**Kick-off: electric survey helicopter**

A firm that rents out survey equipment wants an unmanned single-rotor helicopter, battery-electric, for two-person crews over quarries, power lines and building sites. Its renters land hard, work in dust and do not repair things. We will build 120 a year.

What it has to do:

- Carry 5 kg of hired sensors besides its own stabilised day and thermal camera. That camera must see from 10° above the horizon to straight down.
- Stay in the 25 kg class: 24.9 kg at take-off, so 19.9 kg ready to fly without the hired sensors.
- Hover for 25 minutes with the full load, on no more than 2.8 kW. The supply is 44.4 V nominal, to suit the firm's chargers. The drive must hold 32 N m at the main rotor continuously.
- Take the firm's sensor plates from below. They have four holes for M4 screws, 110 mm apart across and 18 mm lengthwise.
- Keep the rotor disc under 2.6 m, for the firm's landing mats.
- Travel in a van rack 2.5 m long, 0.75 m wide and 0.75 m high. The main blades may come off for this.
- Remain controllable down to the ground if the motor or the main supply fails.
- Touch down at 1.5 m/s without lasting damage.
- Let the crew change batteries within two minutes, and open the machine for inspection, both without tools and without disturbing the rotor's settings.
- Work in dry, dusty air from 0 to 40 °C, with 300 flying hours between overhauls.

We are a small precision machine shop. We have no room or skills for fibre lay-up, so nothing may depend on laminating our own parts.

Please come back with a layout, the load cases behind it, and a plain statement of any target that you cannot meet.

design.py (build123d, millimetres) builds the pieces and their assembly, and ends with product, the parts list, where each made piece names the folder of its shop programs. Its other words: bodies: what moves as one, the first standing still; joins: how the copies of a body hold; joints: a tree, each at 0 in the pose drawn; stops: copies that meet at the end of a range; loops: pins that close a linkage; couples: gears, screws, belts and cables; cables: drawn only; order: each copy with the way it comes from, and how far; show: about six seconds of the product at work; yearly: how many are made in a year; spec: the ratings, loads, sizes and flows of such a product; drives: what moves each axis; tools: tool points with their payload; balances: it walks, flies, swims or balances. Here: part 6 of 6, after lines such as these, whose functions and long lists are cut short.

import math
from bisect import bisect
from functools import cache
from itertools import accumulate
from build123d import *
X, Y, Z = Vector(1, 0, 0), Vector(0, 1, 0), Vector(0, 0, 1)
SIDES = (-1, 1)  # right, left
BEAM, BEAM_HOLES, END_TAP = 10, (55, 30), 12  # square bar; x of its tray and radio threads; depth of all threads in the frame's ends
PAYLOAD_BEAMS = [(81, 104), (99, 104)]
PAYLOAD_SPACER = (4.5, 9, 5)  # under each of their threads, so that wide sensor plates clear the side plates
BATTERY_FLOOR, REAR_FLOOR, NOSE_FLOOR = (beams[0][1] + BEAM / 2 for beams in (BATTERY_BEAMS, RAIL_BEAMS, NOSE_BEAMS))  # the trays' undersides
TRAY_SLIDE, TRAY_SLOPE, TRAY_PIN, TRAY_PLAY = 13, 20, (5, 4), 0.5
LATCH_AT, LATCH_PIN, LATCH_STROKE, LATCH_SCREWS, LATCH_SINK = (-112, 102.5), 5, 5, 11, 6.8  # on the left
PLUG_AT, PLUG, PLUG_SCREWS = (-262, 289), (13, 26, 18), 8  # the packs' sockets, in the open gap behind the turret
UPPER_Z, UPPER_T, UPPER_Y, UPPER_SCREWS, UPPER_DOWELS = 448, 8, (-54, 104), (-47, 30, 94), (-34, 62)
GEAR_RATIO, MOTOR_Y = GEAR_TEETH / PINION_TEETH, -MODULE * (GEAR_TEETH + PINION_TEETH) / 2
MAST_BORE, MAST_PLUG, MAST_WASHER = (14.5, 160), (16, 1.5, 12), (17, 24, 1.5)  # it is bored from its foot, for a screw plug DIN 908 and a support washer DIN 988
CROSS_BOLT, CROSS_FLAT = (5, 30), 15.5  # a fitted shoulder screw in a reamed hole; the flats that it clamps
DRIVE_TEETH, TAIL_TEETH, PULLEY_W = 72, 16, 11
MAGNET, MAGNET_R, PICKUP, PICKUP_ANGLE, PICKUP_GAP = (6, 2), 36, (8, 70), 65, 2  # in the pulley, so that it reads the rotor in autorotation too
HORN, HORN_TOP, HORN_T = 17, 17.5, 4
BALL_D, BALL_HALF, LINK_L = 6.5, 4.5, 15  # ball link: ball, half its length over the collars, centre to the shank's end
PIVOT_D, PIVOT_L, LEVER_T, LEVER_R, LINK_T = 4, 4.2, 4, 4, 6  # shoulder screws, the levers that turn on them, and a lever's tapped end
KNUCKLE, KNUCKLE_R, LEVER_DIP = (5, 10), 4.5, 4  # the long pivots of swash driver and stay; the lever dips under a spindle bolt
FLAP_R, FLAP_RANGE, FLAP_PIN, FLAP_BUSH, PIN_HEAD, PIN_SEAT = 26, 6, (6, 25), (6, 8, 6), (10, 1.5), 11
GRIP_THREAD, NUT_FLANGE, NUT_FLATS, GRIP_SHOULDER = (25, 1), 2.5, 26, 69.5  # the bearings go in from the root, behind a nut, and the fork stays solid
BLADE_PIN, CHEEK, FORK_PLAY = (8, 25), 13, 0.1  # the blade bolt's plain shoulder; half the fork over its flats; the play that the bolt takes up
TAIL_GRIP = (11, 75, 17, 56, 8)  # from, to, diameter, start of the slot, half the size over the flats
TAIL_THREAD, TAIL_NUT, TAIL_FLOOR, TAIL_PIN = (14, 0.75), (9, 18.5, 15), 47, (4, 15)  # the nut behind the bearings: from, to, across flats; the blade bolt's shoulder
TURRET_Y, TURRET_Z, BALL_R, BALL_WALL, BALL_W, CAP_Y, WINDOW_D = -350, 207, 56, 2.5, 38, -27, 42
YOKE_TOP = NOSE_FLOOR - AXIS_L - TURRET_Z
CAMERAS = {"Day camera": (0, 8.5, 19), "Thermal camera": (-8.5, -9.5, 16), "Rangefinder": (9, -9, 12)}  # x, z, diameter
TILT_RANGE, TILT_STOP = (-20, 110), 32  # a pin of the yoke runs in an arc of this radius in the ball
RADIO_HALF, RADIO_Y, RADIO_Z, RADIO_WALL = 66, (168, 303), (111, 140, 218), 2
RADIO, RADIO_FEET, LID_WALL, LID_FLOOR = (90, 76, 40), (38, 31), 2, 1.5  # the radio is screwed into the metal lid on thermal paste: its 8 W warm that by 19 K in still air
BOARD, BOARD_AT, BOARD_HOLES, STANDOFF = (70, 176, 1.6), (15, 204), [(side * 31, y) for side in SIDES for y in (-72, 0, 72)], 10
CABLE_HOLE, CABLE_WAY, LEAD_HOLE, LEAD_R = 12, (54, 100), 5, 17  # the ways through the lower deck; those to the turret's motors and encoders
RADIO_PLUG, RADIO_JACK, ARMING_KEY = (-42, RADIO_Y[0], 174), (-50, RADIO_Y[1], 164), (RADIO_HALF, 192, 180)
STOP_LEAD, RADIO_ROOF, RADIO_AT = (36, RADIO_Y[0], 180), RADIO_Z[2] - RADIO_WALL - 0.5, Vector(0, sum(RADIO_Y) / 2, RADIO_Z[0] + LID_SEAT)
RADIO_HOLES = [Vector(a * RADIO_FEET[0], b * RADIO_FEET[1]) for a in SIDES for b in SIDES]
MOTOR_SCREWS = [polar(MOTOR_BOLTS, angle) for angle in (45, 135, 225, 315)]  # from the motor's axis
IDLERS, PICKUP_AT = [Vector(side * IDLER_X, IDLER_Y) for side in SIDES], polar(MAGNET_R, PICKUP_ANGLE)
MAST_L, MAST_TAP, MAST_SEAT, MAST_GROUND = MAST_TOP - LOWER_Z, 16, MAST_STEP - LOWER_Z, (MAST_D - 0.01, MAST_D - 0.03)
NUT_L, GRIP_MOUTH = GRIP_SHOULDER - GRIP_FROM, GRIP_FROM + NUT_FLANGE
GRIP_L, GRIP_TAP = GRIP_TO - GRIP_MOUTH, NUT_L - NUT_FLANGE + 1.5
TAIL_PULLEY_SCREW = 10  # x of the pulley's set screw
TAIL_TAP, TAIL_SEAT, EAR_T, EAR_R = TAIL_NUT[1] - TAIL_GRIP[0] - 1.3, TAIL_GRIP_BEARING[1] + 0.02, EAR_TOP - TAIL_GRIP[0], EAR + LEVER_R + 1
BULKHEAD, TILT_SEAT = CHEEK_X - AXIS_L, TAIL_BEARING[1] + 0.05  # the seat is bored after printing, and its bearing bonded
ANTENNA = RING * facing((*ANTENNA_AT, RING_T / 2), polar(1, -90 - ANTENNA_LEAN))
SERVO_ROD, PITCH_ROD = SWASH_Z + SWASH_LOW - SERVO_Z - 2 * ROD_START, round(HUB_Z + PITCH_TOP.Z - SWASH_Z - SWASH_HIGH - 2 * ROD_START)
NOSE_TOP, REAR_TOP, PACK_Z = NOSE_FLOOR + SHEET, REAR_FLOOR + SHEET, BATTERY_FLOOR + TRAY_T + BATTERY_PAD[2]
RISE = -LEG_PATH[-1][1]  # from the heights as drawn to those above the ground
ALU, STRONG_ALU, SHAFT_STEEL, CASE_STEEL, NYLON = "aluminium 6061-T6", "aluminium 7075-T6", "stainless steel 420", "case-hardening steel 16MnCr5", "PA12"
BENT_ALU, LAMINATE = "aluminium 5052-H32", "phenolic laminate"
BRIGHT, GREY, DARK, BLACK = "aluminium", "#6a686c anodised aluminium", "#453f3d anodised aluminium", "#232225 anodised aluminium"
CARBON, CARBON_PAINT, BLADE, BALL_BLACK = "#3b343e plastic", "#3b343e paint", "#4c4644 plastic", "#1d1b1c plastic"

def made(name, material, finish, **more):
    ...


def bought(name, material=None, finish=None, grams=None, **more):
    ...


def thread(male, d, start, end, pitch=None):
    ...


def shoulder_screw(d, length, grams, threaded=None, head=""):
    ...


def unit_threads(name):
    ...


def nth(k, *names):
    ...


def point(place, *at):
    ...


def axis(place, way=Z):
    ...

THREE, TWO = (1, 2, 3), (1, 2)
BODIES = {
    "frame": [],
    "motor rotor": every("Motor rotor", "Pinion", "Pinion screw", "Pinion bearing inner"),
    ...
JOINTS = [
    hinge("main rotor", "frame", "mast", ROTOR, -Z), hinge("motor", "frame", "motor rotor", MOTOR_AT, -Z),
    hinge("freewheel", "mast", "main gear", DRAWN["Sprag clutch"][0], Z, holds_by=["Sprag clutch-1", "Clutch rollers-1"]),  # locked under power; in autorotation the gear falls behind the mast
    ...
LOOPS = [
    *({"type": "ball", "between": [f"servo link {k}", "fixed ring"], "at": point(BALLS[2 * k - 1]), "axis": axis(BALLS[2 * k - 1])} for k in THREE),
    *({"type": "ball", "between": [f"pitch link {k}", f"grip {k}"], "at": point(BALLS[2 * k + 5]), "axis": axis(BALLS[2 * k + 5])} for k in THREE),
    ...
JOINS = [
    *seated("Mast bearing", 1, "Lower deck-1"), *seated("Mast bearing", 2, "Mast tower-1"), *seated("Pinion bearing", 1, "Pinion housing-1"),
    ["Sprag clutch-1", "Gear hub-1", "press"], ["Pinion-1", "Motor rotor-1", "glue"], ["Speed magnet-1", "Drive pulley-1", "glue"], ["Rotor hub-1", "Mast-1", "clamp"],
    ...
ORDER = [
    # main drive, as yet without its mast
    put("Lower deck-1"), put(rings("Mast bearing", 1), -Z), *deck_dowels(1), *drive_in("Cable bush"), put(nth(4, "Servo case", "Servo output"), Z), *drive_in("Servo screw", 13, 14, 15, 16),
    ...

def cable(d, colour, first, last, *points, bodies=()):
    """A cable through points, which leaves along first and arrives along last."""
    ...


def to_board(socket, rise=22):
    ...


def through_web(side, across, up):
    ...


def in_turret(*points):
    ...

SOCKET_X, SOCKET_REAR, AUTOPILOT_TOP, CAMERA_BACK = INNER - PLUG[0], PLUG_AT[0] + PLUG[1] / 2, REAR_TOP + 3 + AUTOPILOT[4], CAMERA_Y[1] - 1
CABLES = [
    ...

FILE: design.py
    cable(5, "black", -Y, -Z, (RADIO_PLUG[0], RADIO_Y[0] - 30, RADIO_PLUG[2]), (-38, 112, 180), (-28, 97, 205), (-14, 96, 245), (4, 122, 278), (30, 190, 288), (42, 222, 286), *to_board("radio", 28)),
    cable(3, "black", Y, Y, (RADIO_PLUG[0], RADIO_Y[0] + 9, RADIO_PLUG[2]), (-36, 187, 160), RADIO_AT + (-26, -RADIO[1] / 2, 34)),  # plug to radio
    cable(3, "red", -X, -Z, (RADIO_HALF - 14, *ARMING_KEY[1:]), (40, 187, 180), *(Vector(STOP_LEAD) + Y * step for step in (6, 0, -12)), (34, 112, 186), (28, 97, 208), (24, 96, 245), (30, 122, 281),
          (36, 190, 283), (38, 240, 283), *to_board("stop", 26)),  # stop switch
    cable(2, "black", -Y, -Y, (RADIO_JACK[0], RADIO_Y[1] - 9, RADIO_JACK[2]), (-44, 284, 156), RADIO_AT + (-36, RADIO[1] / 2, 34)),  # radio to jack
    cable(2.4, "black", Y, axis(ANTENNA), (RADIO_JACK[0], RADIO_Y[1] + 24, RADIO_JACK[2]), (-50, 338, 178), (-50, 326, 230), (-46, 318, 310), (-30, 350, 354), (-18, 404, 360), (-17, 418, 359),
          point(ANTENNA, 0, 0, -10)),  # antenna
    cable(4, "black", Y, -Z, (-49, -215, 318), (-58, -150, 319), (-63, -80, 298), *through_web(-1, 1, 2.5), (-14, 100, 284), (24, 135, 278), (40, 196, 280), *to_board("turret", 26)),
    cable(2, "black", -Y, -Z, (-40, -265, 318), (-30, -305, 328), (-6, -340, 334), (0, TURRET_Y, 324), (0, TURRET_Y, NOSE_TOP + 5)),  # to the slip ring
    *(cable(2, "black", -Y, -Z, (x, -265, 318), (x / 2 + side * 6, -305, 332), (side * LEAD_R - 3, -340, 330), (side * LEAD_R, TURRET_Y, NOSE_TOP + 6), (side * LEAD_R, TURRET_Y, NOSE_FLOOR - depth))
      for x, side, depth in ((-54, -1, 2), (-35, 1, 8))),  # pan encoder, pan motor
    cable(2.5, "black", -Z, -Y, *in_turret((0, 0, YOKE_TOP + 12), (0, 0, YOKE_TOP + 2), (7, 0, YOKE_TOP - 4.6), (15, 0, YOKE_TOP - 4.6), (33, 0, YOKE_TOP - 4.6), (40.2, 0, YOKE_TOP - 12), (40.2, 0, 44), (40.2, 0, 16),
                                         (40.2, 0, 7), (34, 0, 0), (28, 0, 0), (2, 0, 0), (-6, 0, 0), (-13, -9, 4), (-5, CAMERA_BACK + 8, 8), (-4, CAMERA_BACK, 8)), bodies=["yoke"] * 11 + ["camera"] * 5),
    *(cable(1.2, "black", Y, -Y, *in_turret((x / 2, CAMERA_BACK, 4), (x * 0.7, CAMERA_BACK + 2.4, -2), (x, CAMERA_BACK, z)), bodies=["camera"] * 3) for x, z, d in list(CAMERAS.values())[1:]),
    *(cable(2, "black", Y, X, *in_turret((-6, CAMERA_BACK, 8 + side * 3), (-10, -14, side * 14 + 3), (-6, 0, side * LEAD_R), (BULKHEAD + depth, 0, side * LEAD_R)), bodies=["camera"] * 4)
      for side, depth in ((-1, 2), (1, 8))),  # tilt encoder, tilt motor
]

for spot in [*(joint["at"] for joint in JOINTS + LOOPS), *(at for lead in CABLES for body, at, way in lead["through"])]:
    spot[2] = round(spot[2] + RISE, 3)

SWASH_SERVOS = [f"swash servo {k}" for k in THREE]

product = {
    "name": "Unmanned electric helicopter",
    "yearly": 120,
    "pieces": {
        "Side plate": made("Side plate", LAMINATE, CARBON),
        "Rail": made("Rail", ALU, GREY),
        "Cross beam": made("Cross beam", ALU, BLACK),
        "Battery beam": made("Battery beam", ALU, BLACK),
        "Payload spacer": bought("aluminium spacer 4.5 x 9 x 5", "aluminium", "aluminium", 0.6),
        "Leg post": made("Leg post", ALU, BLACK),
        "Right leg": made("Right leg", STRONG_ALU, CARBON_PAINT),
        "Left leg": made("Left leg", STRONG_ALU, CARBON_PAINT),
        "Leg bolt": bought("ISO7380 M5x20", finish="blackened steel"),
        "Deck screw": bought("ISO7380 M4x12", finish="blackened steel"),
        "Deck dowel": bought("ISO2338 4x10"),
        "Clamp screw": bought("ISO7380 M4x12", finish="blackened steel"),
        "Beam screw": bought("ISO7380 M4x12", finish="blackened steel"),
        "Battery screw": shoulder_screw(*TRAY_PIN, 3),
        "Rail screw": bought("ISO7380 M4x16", finish="blackened steel"),
        "Front bulkhead": made("Front bulkhead", BENT_ALU, BLACK),
        "Rear bulkhead": made("Rear bulkhead", BENT_ALU, BLACK),
        "Tray guide": made("Tray guide", NYLON, "black plastic"),
        "Clinch nut": bought("CLINCH M3"),
        "Web screw": bought("ISO7380 M3x5", finish="blackened steel"),
        "Bulkhead screw": bought("ISO7380 M4x8"),
        "Bulkhead grommet": bought("rubber grommet for a 20 mm hole, 20 x 15, 1 mm panel", "rubber EPDM", "black rubber", 2),
        "Battery tray": made("Battery tray", BENT_ALU, BLACK),
        "Rear tray": made("Rear tray", LAMINATE, CARBON),
        "Nose tray": made("Nose tray", LAMINATE, CARBON),
        "Tray screw": bought("ISO7380 M4x10"),
        "Battery pad": bought("self-adhesive foam pad 126 x 185 x 5", "foam", "black rubber", 8),
        "Battery pack": bought("lithium-ion battery pack 6S 22.2 V 38 Ah 150 A, with protection board, thermistor and leads", "lithium cells", "#4a474c plastic", 3800),
        "Battery strap": bought("hook-and-loop battery strap 25 mm", "fabric", "#4a474c plastic", 12),
        "Battery latch": bought("index plunger with flange, pin 5, travel 5, spring return", "zinc", "blackened steel", 14, threads=[thread(False, 3, (side * LATCH_SCREWS, 0, 0), (side * LATCH_SCREWS, 0, 5)) for side in SIDES]),
        "Latch pin": bought("index plunger with flange, pin 5, travel 5, spring return", "steel", "black plastic", 8),
        "Latch screw": bought("ISO10642 M3x8"),
        "Battery socket": bought("keyed two-pole battery connector with anti-spark contact, 120 A, flange socket and cable plug", "pa6", "black plastic", 16,
                                 threads=[thread(False, 3, (PLUG[0] / 2, side * PLUG_SCREWS, 0), (PLUG[0] / 2 - 7, side * PLUG_SCREWS, 0)) for side in SIDES]),
        "Battery plug": bought("keyed two-pole battery connector with anti-spark contact, 120 A, flange socket and cable plug", "pa6", "black plastic", 18),
        "Socket screw": bought("ISO7380 M3x8", finish="blackened steel"),
        "Speed controller": bought("brushless speed controller 12S 160 A with governor and heat sink", "aluminium", "black paint", 260, threads=unit_threads("Speed controller")),
        "Contactor": bought("sealed DC contactor 60 V 150 A with precharge, coil 12 V 3 W, holds down to 5 V", "pa6", "black plastic", 140, threads=unit_threads("Contactor")),
        "Main fuse": bought("fuse holder 58 V with a bolt-in fuse 125 A, a 10 A blade fuse on its tap, and Hall current sensor", "pa6", "black plastic", 55, threads=unit_threads("Main fuse")),
        "Turret controller": bought("two-axis brushless gimbal controller 24 V 1.5 A in case", "abs", "black plastic", 30, threads=unit_threads("Turret controller")),
        "Unit screw": bought("ISO7380 M3x8"),
        "Lead clip": made("Lead clip", NYLON, "black plastic"),
        "Clip screw": bought("TAPPING 2.9x9.5"),
        "Loom guide": made("Loom guide", NYLON, "black plastic"),
        "Cable bush": made("Cable bush", NYLON, "black plastic"),
        "Autopilot pad": bought("self-adhesive damping pad 44 x 56 x 3", "foam", "black rubber", 3),
        "Autopilot": bought("autopilot 5 V 2.5 W with inertial unit, barometer and compass", "abs", "dark grey plastic", 75),
        "Backup battery": bought("lithium polymer pack 2S 7.4 V 2.2 Ah with protection board and thermistor", "lithium cells", "dark grey plastic", 90),
        "Standoff": bought("hexagon standoff M3 x 10, tapped through", "brass", "brass", 1.6, threads=[thread(False, 3, (0, 0, 0), (0, 0, STANDOFF))]),
        "Power board": made("Power board", "FR4", "green plastic"),
        "Board screw": bought("ISO7380 M3x6"),
        "Avionics cover": made("Avionics cover", NYLON, "black plastic"),
        "Cover screw": bought("wing screw M4 x 9 with nylon patch", "stainless steel", "stainless steel", 5, threads=[thread(True, 4, (0, 0, 0), (0, 0, -9))]),
        "Cover insert": bought("INSERT M4x6"),
        "Radio case": made("Radio case", NYLON, "#6d6b69 paint"),
        "Radio lid": made("Radio lid", ALU, "#a3a09c anodised aluminium"),
        "Data radio": bought("data and video radio 2.4 GHz, 6 to 17 V, 8 W, cooled through its base", "aluminium", "aluminium", 180, threads=[thread(False, 3, at, at + Z * 6) for at in RADIO_HOLES]),
        "Radio foot screw": bought("ISO7380 M3x8"),
        "Stop grommet": bought("rubber grommet for a 6 mm hole, 6 x 3, 2 mm panel", "rubber EPDM", "black rubber", 0.2),
        "Radio screw": bought("ISO7380 M4x10"),
        "Lid screw": bought("TAPPING 2.9x9.5"),
        "Radio plug": bought("circular connector GX16, 6 poles, with its plug", "zinc", "dark grey paint", 28, threads=[thread(True, 16, (0, 0, 0), (0, 0, -9), 1)]),
        "Antenna jack": bought("SMA bulkhead jack with booted plug", "brass", "#a5626a plastic", 7, threads=[thread(True, 6.35, (0, 0, 0), (0, 0, -9), 0.7)]),
        "Arming switch": bought("latching stop and arming switch 12 mm, 24 V 2 A", "brass", "red plastic", 12, threads=[thread(True, 12, (0, 0, 0), (0, 0, -14), 0.75)]),
        "Plug nut": bought("panel nut M16 x 1", "brass", "chrome", 2, threads=[thread(False, 16, (0, 0, 0), (0, 0, 2.5), 1)]),
        "Switch nut": bought("panel nut M12 x 0.75", "brass", "chrome", 1, threads=[thread(False, 12, (0, 0, 0), (0, 0, 2.5), 0.75)]),
        "Jack nut": bought("SMA panel nut 1/4-36", "brass", "chrome", 0.5, threads=[thread(False, 6.35, (0, 0, 0), (0, 0, 2.5), 0.7)]),
        "Canopy": made("Canopy", "PA6", "white paint"),
        "Rear cowl": made("Rear cowl", NYLON, "white paint"),
        "Cowl screw": bought("TAPPING 2.9x9.5"),
        "Rear grille": made("Rear grille", NYLON, "#2b2a28 plastic"),
        "Front grille": made("Front grille", NYLON, "#2b2a28 plastic"),
        "Front post": made("Front post", NYLON, "black plastic"),
        "Rear post": made("Rear post", NYLON, "black plastic"),
        "Post insert": bought("INSERT M4x6"),
        "Canopy washer": bought("rubber washer 4 x 12 x 2", "rubber EPDM", "black rubber", 0.3),
        "Canopy screw": bought("wing screw M4 x 9", "stainless steel", "stainless steel", 5, threads=[thread(True, 4, (0, 0, 0), (0, 0, -9))]),
        "Post screw": bought("TAPPING 2.9x9.5"),
        "Lower deck": made("Lower deck", ALU, BRIGHT),
        "Upper deck": made("Upper deck", ALU, BRIGHT, threads=[thread(False, PICKUP[0], PICKUP_AT, PICKUP_AT + Z * UPPER_T, 1)]),
        "Mast tower": made("Mast tower", ALU, BRIGHT),
        "Tower screw": bought("ISO4762 M3x12"),
        "Mast bearing inner": bought("BEARING 6804"),
        "Mast bearing outer": bought("BEARING 6804"),
        "Motor stator": bought("brushless outrunner motor 5035, 220 KV, 44.4 V 3.3 kW, shaft 8", "aluminium and copper", "black paint", 480, threads=[thread(False, 4, p, p - Z * 8) for p in MOTOR_SCREWS]),
        "Motor rotor": bought("brushless outrunner motor 5035, 220 KV, 44.4 V 3.3 kW, shaft 8", "steel", "dark grey paint", 290),
        "Motor screw": bought("ISO7380 M4x12"),
        "Motor plate": made("Motor plate", ALU, BRIGHT),
        "Mount screw": bought("ISO7380 M4x12"),
        "Pinion housing": made("Pinion housing", ALU, BRIGHT),
        "Housing dowel": bought("ISO2338 4x10"),
        "Housing bolt": bought("ISO4762 M4x40"),
        "Pinion bearing inner": bought("BEARING 688"),
        "Pinion bearing outer": bought("BEARING 688"),
        "Pinion": made("Pinion", CASE_STEEL, "steel"),
        "Main gear": made("Main gear", "alloy steel 42CrMo4", "steel"),
        "Gear hub": made("Gear hub", STRONG_ALU, BRIGHT),
        "Gear screw": bought("ISO7380 M4x8"),
        "Gear pan": made("Gear pan", NYLON, "black plastic"),
        "Gear lid": made("Gear lid", "acetal (POM)", "black plastic"),
        "Pan screw": bought("ISO4762 M3x30"),
        "Gear flap": made("Gear flap", "acetal (POM)", "black plastic"),
        "Gear flap screw": bought("knurled thumb screw M3 x 30 with nylon patch", "stainless steel", "stainless steel", 8, threads=[thread(True, 3, (0, 0, 0), (0, 0, -30))]),
        "Sprag clutch": bought("drawn cup roller clutch with bearings HFL 2530, 25 x 32 x 30, 66 N m", "bearing steel", "steel", 20),
        "Clutch rollers": bought("drawn cup roller clutch with bearings HFL 2530, 25 x 32 x 30, 66 N m", "bearing steel", "steel", 24),
        "Clutch sleeve": made("Clutch sleeve", CASE_STEEL, "steel"),
        "Speed magnet": bought("MAGNET 6x2"),
        "Speed pickup": bought("Hall speed sensor 5 V, barrel M8 x 1, 70 long", "brass", "chrome", 18, threads=[thread(True, PICKUP[0], (0, 0, 0), (0, 0, PICKUP[1]), 1)]),
        "Pickup nut": bought("panel nut M8 x 1", "brass", "chrome", 1, threads=[thread(False, PICKUP[0], (0, 0, 0), (0, 0, 2.5), 1)]),
        "Mast": made("Mast", SHAFT_STEEL, "stainless steel", threads=[thread(False, MAST_PLUG[0], (0, 0, 0), (0, 0, MAST_TAP), MAST_PLUG[1])]),
        "Mast spacer": made("Mast spacer", "phosphor bronze", "phosphor bronze"),
        "Mast collar": made("Mast collar", ALU, BRIGHT),
        "Mast washer": bought("support washer DIN 988 17 x 24 x 1.5", "steel", "steel", 2.6),
        "Mast screw": bought("screw plug DIN 908 M16 x 1.5", "steel", "zinc steel", 24, threads=[thread(True, MAST_PLUG[0], (0, 0, 0), (0, 0, -MAST_PLUG[2]), MAST_PLUG[1])]),
        "Pinion screw": bought("ISO4026 M3x4"),
        "Set screw": bought("ISO4026 M4x4"),
        "Drive pulley": made("Drive pulley", ALU, BRIGHT),
        "Pulley bolt": shoulder_screw(*CROSS_BOLT, 7),
        "Idler post": made("Idler post", ALU, BRIGHT),
        "Idler sleeve": bought("smooth flanged idler pulley 22 x 13 on two ball bearings, bore 5", "bearing steel", "steel", 4),
        "Idler wheel": bought("smooth flanged idler pulley 22 x 13 on two ball bearings, bore 5", "aluminium", "aluminium", 13),
        "Idler axle": bought("ISO4762 M5x22"),
        "Idler post screw": bought("ISO7380 M5x16"),
        "Tail belt": bought("timing belt HTD 5M, 9 wide, endless, 3300 long", "rubber", "black rubber", 115, flexible=True),
        "Servo bracket": made("Servo bracket", ALU, BRIGHT),
        "Servo case": bought("digital servo, standard size, metal gears and arm, 7.4 V 3.2 N m", "aluminium", "black paint", 66),
        "Servo output": bought("digital servo, standard size, metal gears and arm, 7.4 V 3.2 N m", "aluminium", "red paint", 4, threads=[thread(False, 3, (HORN, 0, HORN_TOP), (HORN, 0, HORN_TOP - HORN_T))]),
        "Servo screw": bought("ISO7380 M3x8"),
        "Bracket screw": bought("ISO4762 M3x14"),
        "Stay post": made("Stay post", ALU, BRIGHT),
        "Stay screw": bought("ISO7380 M3x22"),
        "Swash ball": bought("spherical plain bearing GE20 C, 20 x 35 x 16", "bearing steel", "chrome", 35),
        "Swash race": bought("spherical plain bearing GE20 C, 20 x 35 x 16", "bearing steel", "steel", 30),
        "Swash turning ring": made("Swash turning ring", STRONG_ALU, GREY),
        "Swash fixed ring": made("Swash fixed ring", STRONG_ALU, GREY),
        "Swash bearing inner": bought("thin section bearing 40 x 52 x 7, radial, 3.4 kN", "bearing steel", "steel", 16.5),
        "Swash bearing outer": bought("thin section bearing 40 x 52 x 7, radial, 3.4 kN", "bearing steel", "steel", 16.5),
        "Swash clip": bought("flat snap ring for a 40 mm shaft, 1.5 thick, groove 38.8", "spring steel", "blackened steel", 3.5, flexible=True),
        "Keeper washer": bought("large washer ISO 7093 M3", "steel", "zinc steel", 0.35),
        "Keeper screw": bought("ISO7380 M3x6"),
        "Link eye": bought("self-locking nylon ball link M3 with collared ball, bore 3", "pa6", "black plastic", 0.6, threads=[thread(False, 3, (0, 0, LINK_L), (0, 0, 6))]),
        "Link ball": bought("self-locking nylon ball link M3 with collared ball, bore 3", "steel", "chrome", 0.9),
        "Ball screw": bought("ISO7380 M3x14"),
        "Servo rod": bought(f"ROD M3x{SERVO_ROD}"),
        "Pitch rod": bought(f"ROD M3x{PITCH_ROD}"),
        "Driver stud": bought("ROD M3x12"),
        "Pushrod stud": bought("ROD M3x30"),
        "Driver arm": made("Driver arm", STRONG_ALU, GREY),
        "Driver link": made("Driver link", STRONG_ALU, GREY),
        "Lever screw": shoulder_screw(*KNUCKLE, 4, 6),
        "Pivot screw": bought("shoulder screw 4 x 4.2, M3", "stainless steel", "stainless steel", 1, threads=[thread(True, 3, (0, 0, -PIVOT_L), (0, 0, -PIVOT_L - 4))]),
        "Rotor hub": made("Rotor hub", STRONG_ALU, BRIGHT),
        "Hub washer": bought("thick hardened washer DIN 6340 M8", "steel", "zinc steel", 11),
        "Hub bolt": bought("ISO7380 M8x16"),
        "Cross washer": bought("ISO7089 M4"),
        "Hub pinch screw": bought("ISO4762 M4x25"),
        "Spindle bolt": shoulder_screw(*FLAP_PIN, 8, head="low-head "),
        "Locknut": bought("ISO10511 M4"),
        "Spindle": made("Spindle", CASE_STEEL, "blackened steel"),
        "Flap bush": bought("wrapped composite bush 6 x 8 x 6", "steel", "steel", 1),
        "Flap damper": made("Flap damper", "TPU", "black rubber"),
        "Root shim": bought("nylon spacer 13 x 16 x 4.8", "pa6", "white plastic", 0.4),
        "Blade grip": made("Blade grip", STRONG_ALU, DARK, threads=[thread(False, GRIP_THREAD[0], (0, 0, 0), (0, 0, GRIP_TAP), GRIP_THREAD[1])]),

        "Grip nut": made("Grip nut", STRONG_ALU, DARK, threads=[thread(True, GRIP_THREAD[0], (0, 0, NUT_FLANGE), (0, 0, NUT_L), GRIP_THREAD[1])]),
        "Grease screw": bought("ISO7380 M3x6", finish="blackened steel"),
        "Root bearing inner": bought("drawn cup needle bearing SCE87, 12.7 x 17.46 x 11.1, 8 kN static", "bearing steel", "steel", 3),
        "Root bearing outer": bought("drawn cup needle bearing SCE87, 12.7 x 17.46 x 11.1, 8 kN static", "bearing steel", "steel", 3.5),
        "Grip bearing inner": bought("drawn cup needle bearing HK1012, 10 x 14 x 12, 6.9 kN static", "bearing steel", "steel", 2.2),
        "Grip bearing outer": bought("drawn cup needle bearing HK1012, 10 x 14 x 12, 6.9 kN static", "bearing steel", "steel", 2.6),
        "Grip thrust cage": bought("needle thrust bearing NTA-815 with two washers TRA-815, 12.7 x 23.8 x 3.6, 18 kN static", "bearing steel", "steel", 4),
        "Grip thrust race": bought("needle thrust bearing NTA-815 with two washers TRA-815, 12.7 x 23.8 x 3.6, 18 kN static", "bearing steel", "steel", 2),
        "Spindle washer": bought("ISO7089 M5"),
        "Spindle nut": bought("ISO7040 M5"),
        "Pitch arm": made("Pitch arm", STRONG_ALU, BRIGHT),
        "Arm screw": bought("ISO7380 M4x12", finish="blackened steel"),
        "Blade upper half": made("Blade upper half", LAMINATE, BLADE),
        "Blade lower half": made("Blade lower half", LAMINATE, BLADE),
        "Nose bar": made("Nose bar", "stainless steel 303", "stainless steel"),
        "Blade tang": made("Blade tang", STRONG_ALU, BRIGHT),
        "Blade bush": made("Blade bush", "stainless steel 303", "stainless steel"),
        "Blade bolt": shoulder_screw(*BLADE_PIN, 17),
        "Blade washer": bought("ISO7089 M6"),
        "Blade nut": bought("ISO7040 M6"),
        "Boom": made("Boom", ALU, "#3b343e anodised aluminium"),
        "Boom clamp": made("Boom clamp", ALU, BLACK),
        "Pinch screw": bought("ISO4762 M4x18"),
        "Boom screw": bought("ISO4762 M4x6"),
        "Boom ring": made("Boom ring", NYLON, "#8e8a88 plastic"),
        "Ring screw": bought("ISO7380 M3x20"),
        "Antenna base": bought("whip antenna 2.4 GHz with SMA bulkhead base", "brass", "red paint", 9, threads=[thread(True, 6.35, (0, 0, 0), (0, 0, -10), 0.7)]),
        "Antenna": bought("whip antenna 2.4 GHz with SMA bulkhead base", "tpe", "black plastic", 14),
        "Fin": made("Fin", NYLON, CARBON),
        "Spine": made("Spine", NYLON, CARBON),
        "Stabiliser": made("Stabiliser", LAMINATE, BLADE),
        "Satellite antenna": bought("satellite receiver and antenna 5 V, self-adhesive dome 62 mm", "abs", "#4a4644 plastic", 48),
        "Stabiliser screw": bought("TAPPING 2.9x9.5"),
        "Rod guide": made("Rod guide", NYLON, "black plastic"),
        "Guide screw": bought("TAPPING 2.9x6.5"),
        "Conduit": bought("nylon tube 6 x 4, 690 long", "pa6", "black plastic", 11),
        "Pushrod": made("Pushrod", ALU, BRIGHT),
        "Tail case": made("Tail case", ALU, DARK),
        "Case screw": bought("ISO7380 M3x5", finish="blackened steel"),
        "Tail bearing inner": bought("BEARING 688"),
        "Tail bearing outer": bought("BEARING 688"),
        "E-clip": bought("DIN6799 6"),
        "Tail shaft": made("Tail shaft", SHAFT_STEEL, "stainless steel"),
        "Tail pulley": bought("timing pulley HTD 5M, 16 teeth, 9 mm belt, bore 8", "aluminium", "aluminium", 16, threads=[thread(False, 4, (-4, 0, -TAIL_PULLEY_SCREW), (-8.5, 0, -TAIL_PULLEY_SCREW))]),
        "Tail hub": made("Tail hub", "stainless steel 303", "stainless steel"),
        "Hub pin": bought("slotted spring pin ISO 8752 3 x 16, heavy duty, 6.32 kN", "spring steel", "blackened steel", 0.53, flexible=True),
        "Tail grip": made("Tail grip", STRONG_ALU, DARK, threads=[thread(False, TAIL_THREAD[0], (0, 0, 0), (0, 0, TAIL_TAP), TAIL_THREAD[1])]),
        "Tail grip nut": made("Tail grip nut", STRONG_ALU, DARK, threads=[thread(True, TAIL_THREAD[0], (0, 0, TAIL_GRIP[0] - TAIL_NUT[0]), (0, 0, TAIL_NUT[1] - TAIL_NUT[0] - 2), TAIL_THREAD[1])]),
        "Tail spacer": made("Tail spacer", STRONG_ALU, BRIGHT),
        "Tail grip bearing inner": bought("BEARING 686"),
        "Tail grip bearing outer": bought("BEARING 686"),
        "Tail thrust cage": bought("thrust ball bearing F6-12, 6 x 12 x 4.5, 1.6 kN static", "bearing steel", "steel", 1.4),
        "Tail thrust race": bought("thrust ball bearing F6-12, 6 x 12 x 4.5, 1.6 kN static", "bearing steel", "steel", 0.8),
        "Tail shim": bought("shim ring 6 x 8 x 0.5", "steel", "steel", 0.1),
        "Tail washer": bought("ISO7089 M4"),
        "Tail spindle screw": bought("ISO4762 M4x8"),
        "Tail blade": made("Tail blade", LAMINATE, BLADE),
        "Tail blade bolt": shoulder_screw(*TAIL_PIN, 2.5),
        "Small locknut": bought("ISO10511 M3"),
        "Pitch slider": made("Pitch slider", STRONG_ALU, BRIGHT),
        "Slider ring": made("Slider ring", ALU, BRIGHT),
        "Slider bearing inner": bought("BEARING 6800"),
        "Slider bearing outer": bought("BEARING 6800"),
        "Slider clip": bought("shaft circlip DIN 471 10 x 1", "spring steel", "blackened steel", 0.3, flexible=True),
        "Ring clip": bought("flat snap ring without lugs for a 19 mm bore, 1.75 x 1, groove 19.6", "spring steel", "blackened steel", 0.7, flexible=True),
        "Tail link": made("Tail link", STRONG_ALU, BRIGHT),
        "Bellcrank": made("Bellcrank", STRONG_ALU, BLACK),
        "Crank fork": made("Crank fork", STRONG_ALU, BLACK),
        "Fork screw": bought("ISO7380 M3x10", finish="blackened steel"),
        "Crank bolt": bought("ISO7380 M3x18"),
        "Bellcrank bracket": made("Bellcrank bracket", ALU, BLACK),
        "Crank bracket screw": bought("ISO7380 M3x10", finish="blackened steel"),
        "Axis housing": made("Axis housing", ALU, BLACK),
        "Axis shaft": made("Axis shaft", ALU, BLACK),
        "Axis spacer": made("Axis spacer", ALU, BRIGHT),
        "Axis bearing inner": bought("BEARING 6803"),
        "Axis bearing outer": bought("BEARING 6803"),
        "Circlip": bought("external circlip DIN 471 17 x 1", "spring steel", "blackened steel", 0.8, flexible=True),
        "Axis stator": bought("frameless torque motor 40 x 8, bore 17, 24 V 0.1 N m", "electrical steel and copper", "copper", 38),
        "Axis rotor": bought("frameless torque motor 40 x 8, bore 17, 24 V 0.1 N m", "steel and magnets", "steel", 13),
        "Encoder ring": bought("magnetic encoder ring and reader 24, bore 17, absolute 14 bit", "ferrite", "dark grey plastic", 4),
        "Encoder reader": bought("magnetic encoder ring and reader 24, bore 17, absolute 14 bit", "FR4", "green plastic", 3),
        "Flange screw": bought("ISO7380 M3x6", finish="blackened steel"),
        "Housing screw": bought("ISO7380 M3x8"),
        "Turret yoke": made("Turret yoke", NYLON, BALL_BLACK),
        "Camera ball": made("Camera ball", NYLON, BALL_BLACK),
        "Camera cap": made("Camera cap", NYLON, BALL_BLACK),
        "Camera window": bought("multispectral zinc sulphide window 42 x 2, coated", "glass", "#151515 plastic", 11),
        "Day camera": bought("colour camera module with lens, 5 V 1 W", "aluminium", "black paint", 16),
        "Thermal camera": bought("thermal camera core with lens, 5 V 0.6 W", "aluminium", "black paint", 11),
        "Rangefinder": bought("laser rangefinder module 5 V 0.5 W", "aluminium", "black paint", 7),
        "Cap screw": bought("TAPPING 2.9x9.5"),
        "Tilt pin": bought("ISO2338 8x16"),
        "Tilt stop": bought("ISO2338 4x10"),
        "Tilt bearing inner": bought("BEARING 688"),
        "Tilt bearing outer": bought("BEARING 688"),
        "Slip ring case": bought("capsule slip ring 12.4 mm, 18 ways, 2 A", "abs", "black plastic", 8),
        "Slip ring rotor": bought("capsule slip ring 12.4 mm, 18 ways, 2 A", "abs", "black plastic", 2),
        "Slip ring sleeve": bought("silicone sleeve 5 x 7, 3 long", "silicone", "black rubber", 0.1),
        "Pan cap": made("Pan cap", LAMINATE, "black plastic"),
        "Deck brace": made("Deck brace", BENT_ALU, BLACK),
        "Brace screw, thread lock": bought("ISO7380 M4x8"),
    },
    "bodies": BODIES, "joins": JOINS, "joints": JOINTS, "loops": LOOPS, "order": ORDER, "cables": CABLES,
    "couples": [{"follows": "motor", "drive": "main rotor", "ratio": -GEAR_RATIO, "between": ["Pinion-1", "Main gear-1"]},
                {"follows": "tail rotor", "drive": "main rotor", "ratio": DRIVE_TEETH / TAIL_TEETH, "between": ["Tail pulley-1", "Drive pulley-1"], "belt": "Tail belt-1"},
                *({"follows": f"idler {k}", "drive": "main rotor", "between": [f"Idler wheel-{k}", "Drive pulley-1"], "belt": "Tail belt-1", "crossed": True} for k in TWO)],  # they run on the belt's back
    # 220 rpm/V gives 0.043 N m an ampere: 85 A and 120 A through the 9.23:1 gear, at 95%. The rotor turns at 850 rpm, for which 37 V are enough; hover asks 26 N m.
    "drives": [{"joint": "main rotor", "by": ["Motor stator-1", "Motor rotor-1"], "rated": 32, "peak": 45, "speed": 5100},
               *({"joint": joint, "by": nth(k, "Servo case", "Servo output"), "rated": 1, "peak": 3.2, "speed": 460} for k, joint in enumerate([*SWASH_SERVOS, "tail servo"], 1)),
               *({"joint": joint, "by": nth(k, "Axis stator", "Axis rotor"), "rated": 0.1, "peak": 0.25, "speed": 300} for k, joint in enumerate(["camera pan", "camera tilt"], 1))],
    "stops": [{"joint": "camera tilt", "at": end, "between": ["Tilt stop-1", "Camera ball-1"]} for end in TILT_RANGE]
    + [{"joint": f"blade flap {k}", "at": side * FLAP_RANGE, "between": [f"Spindle-{k}", "Rotor hub-1"]} for k in THREE for side in SIDES],
    "tools": [{"on": "Cross beam-1", "at": [0, PAYLOAD_BEAMS[0][0], PAYLOAD_BEAMS[0][1] - BEAM / 2 - PAYLOAD_SPACER[2] + RISE], "payload_kg": 5}],  # in the outer M4 threads of the two lowest cross beams
    "balances": True,  # it flies
    "show": [{"move": {"main rotor": 120, "camera tilt": 60}, "seconds": 1.2},
             {"move": {"main rotor": 360, **dict.fromkeys(SWASH_SERVOS, 17), "tail servo": 14, "camera pan": 70}, "seconds": 1.4, "steady": True},
             {"move": {"main rotor": 720, **dict(zip(SWASH_SERVOS, (26, 4, 4))), "tail servo": -12, "camera pan": -70, "camera tilt": 90}, "seconds": 1.8, "steady": True},
             {"move": {"main rotor": 1080, **dict.fromkeys(SWASH_SERVOS, 0), "tail servo": 0, "camera pan": 0, "camera tilt": 0}, "seconds": 1.8, "steady": True}],
    "spec": {"grams": 19900,
             "volts": 44.4, "watts": 2800,  # in hover
             "loads": [{"joint": "main rotor", "newton_metres": 32}]},
}
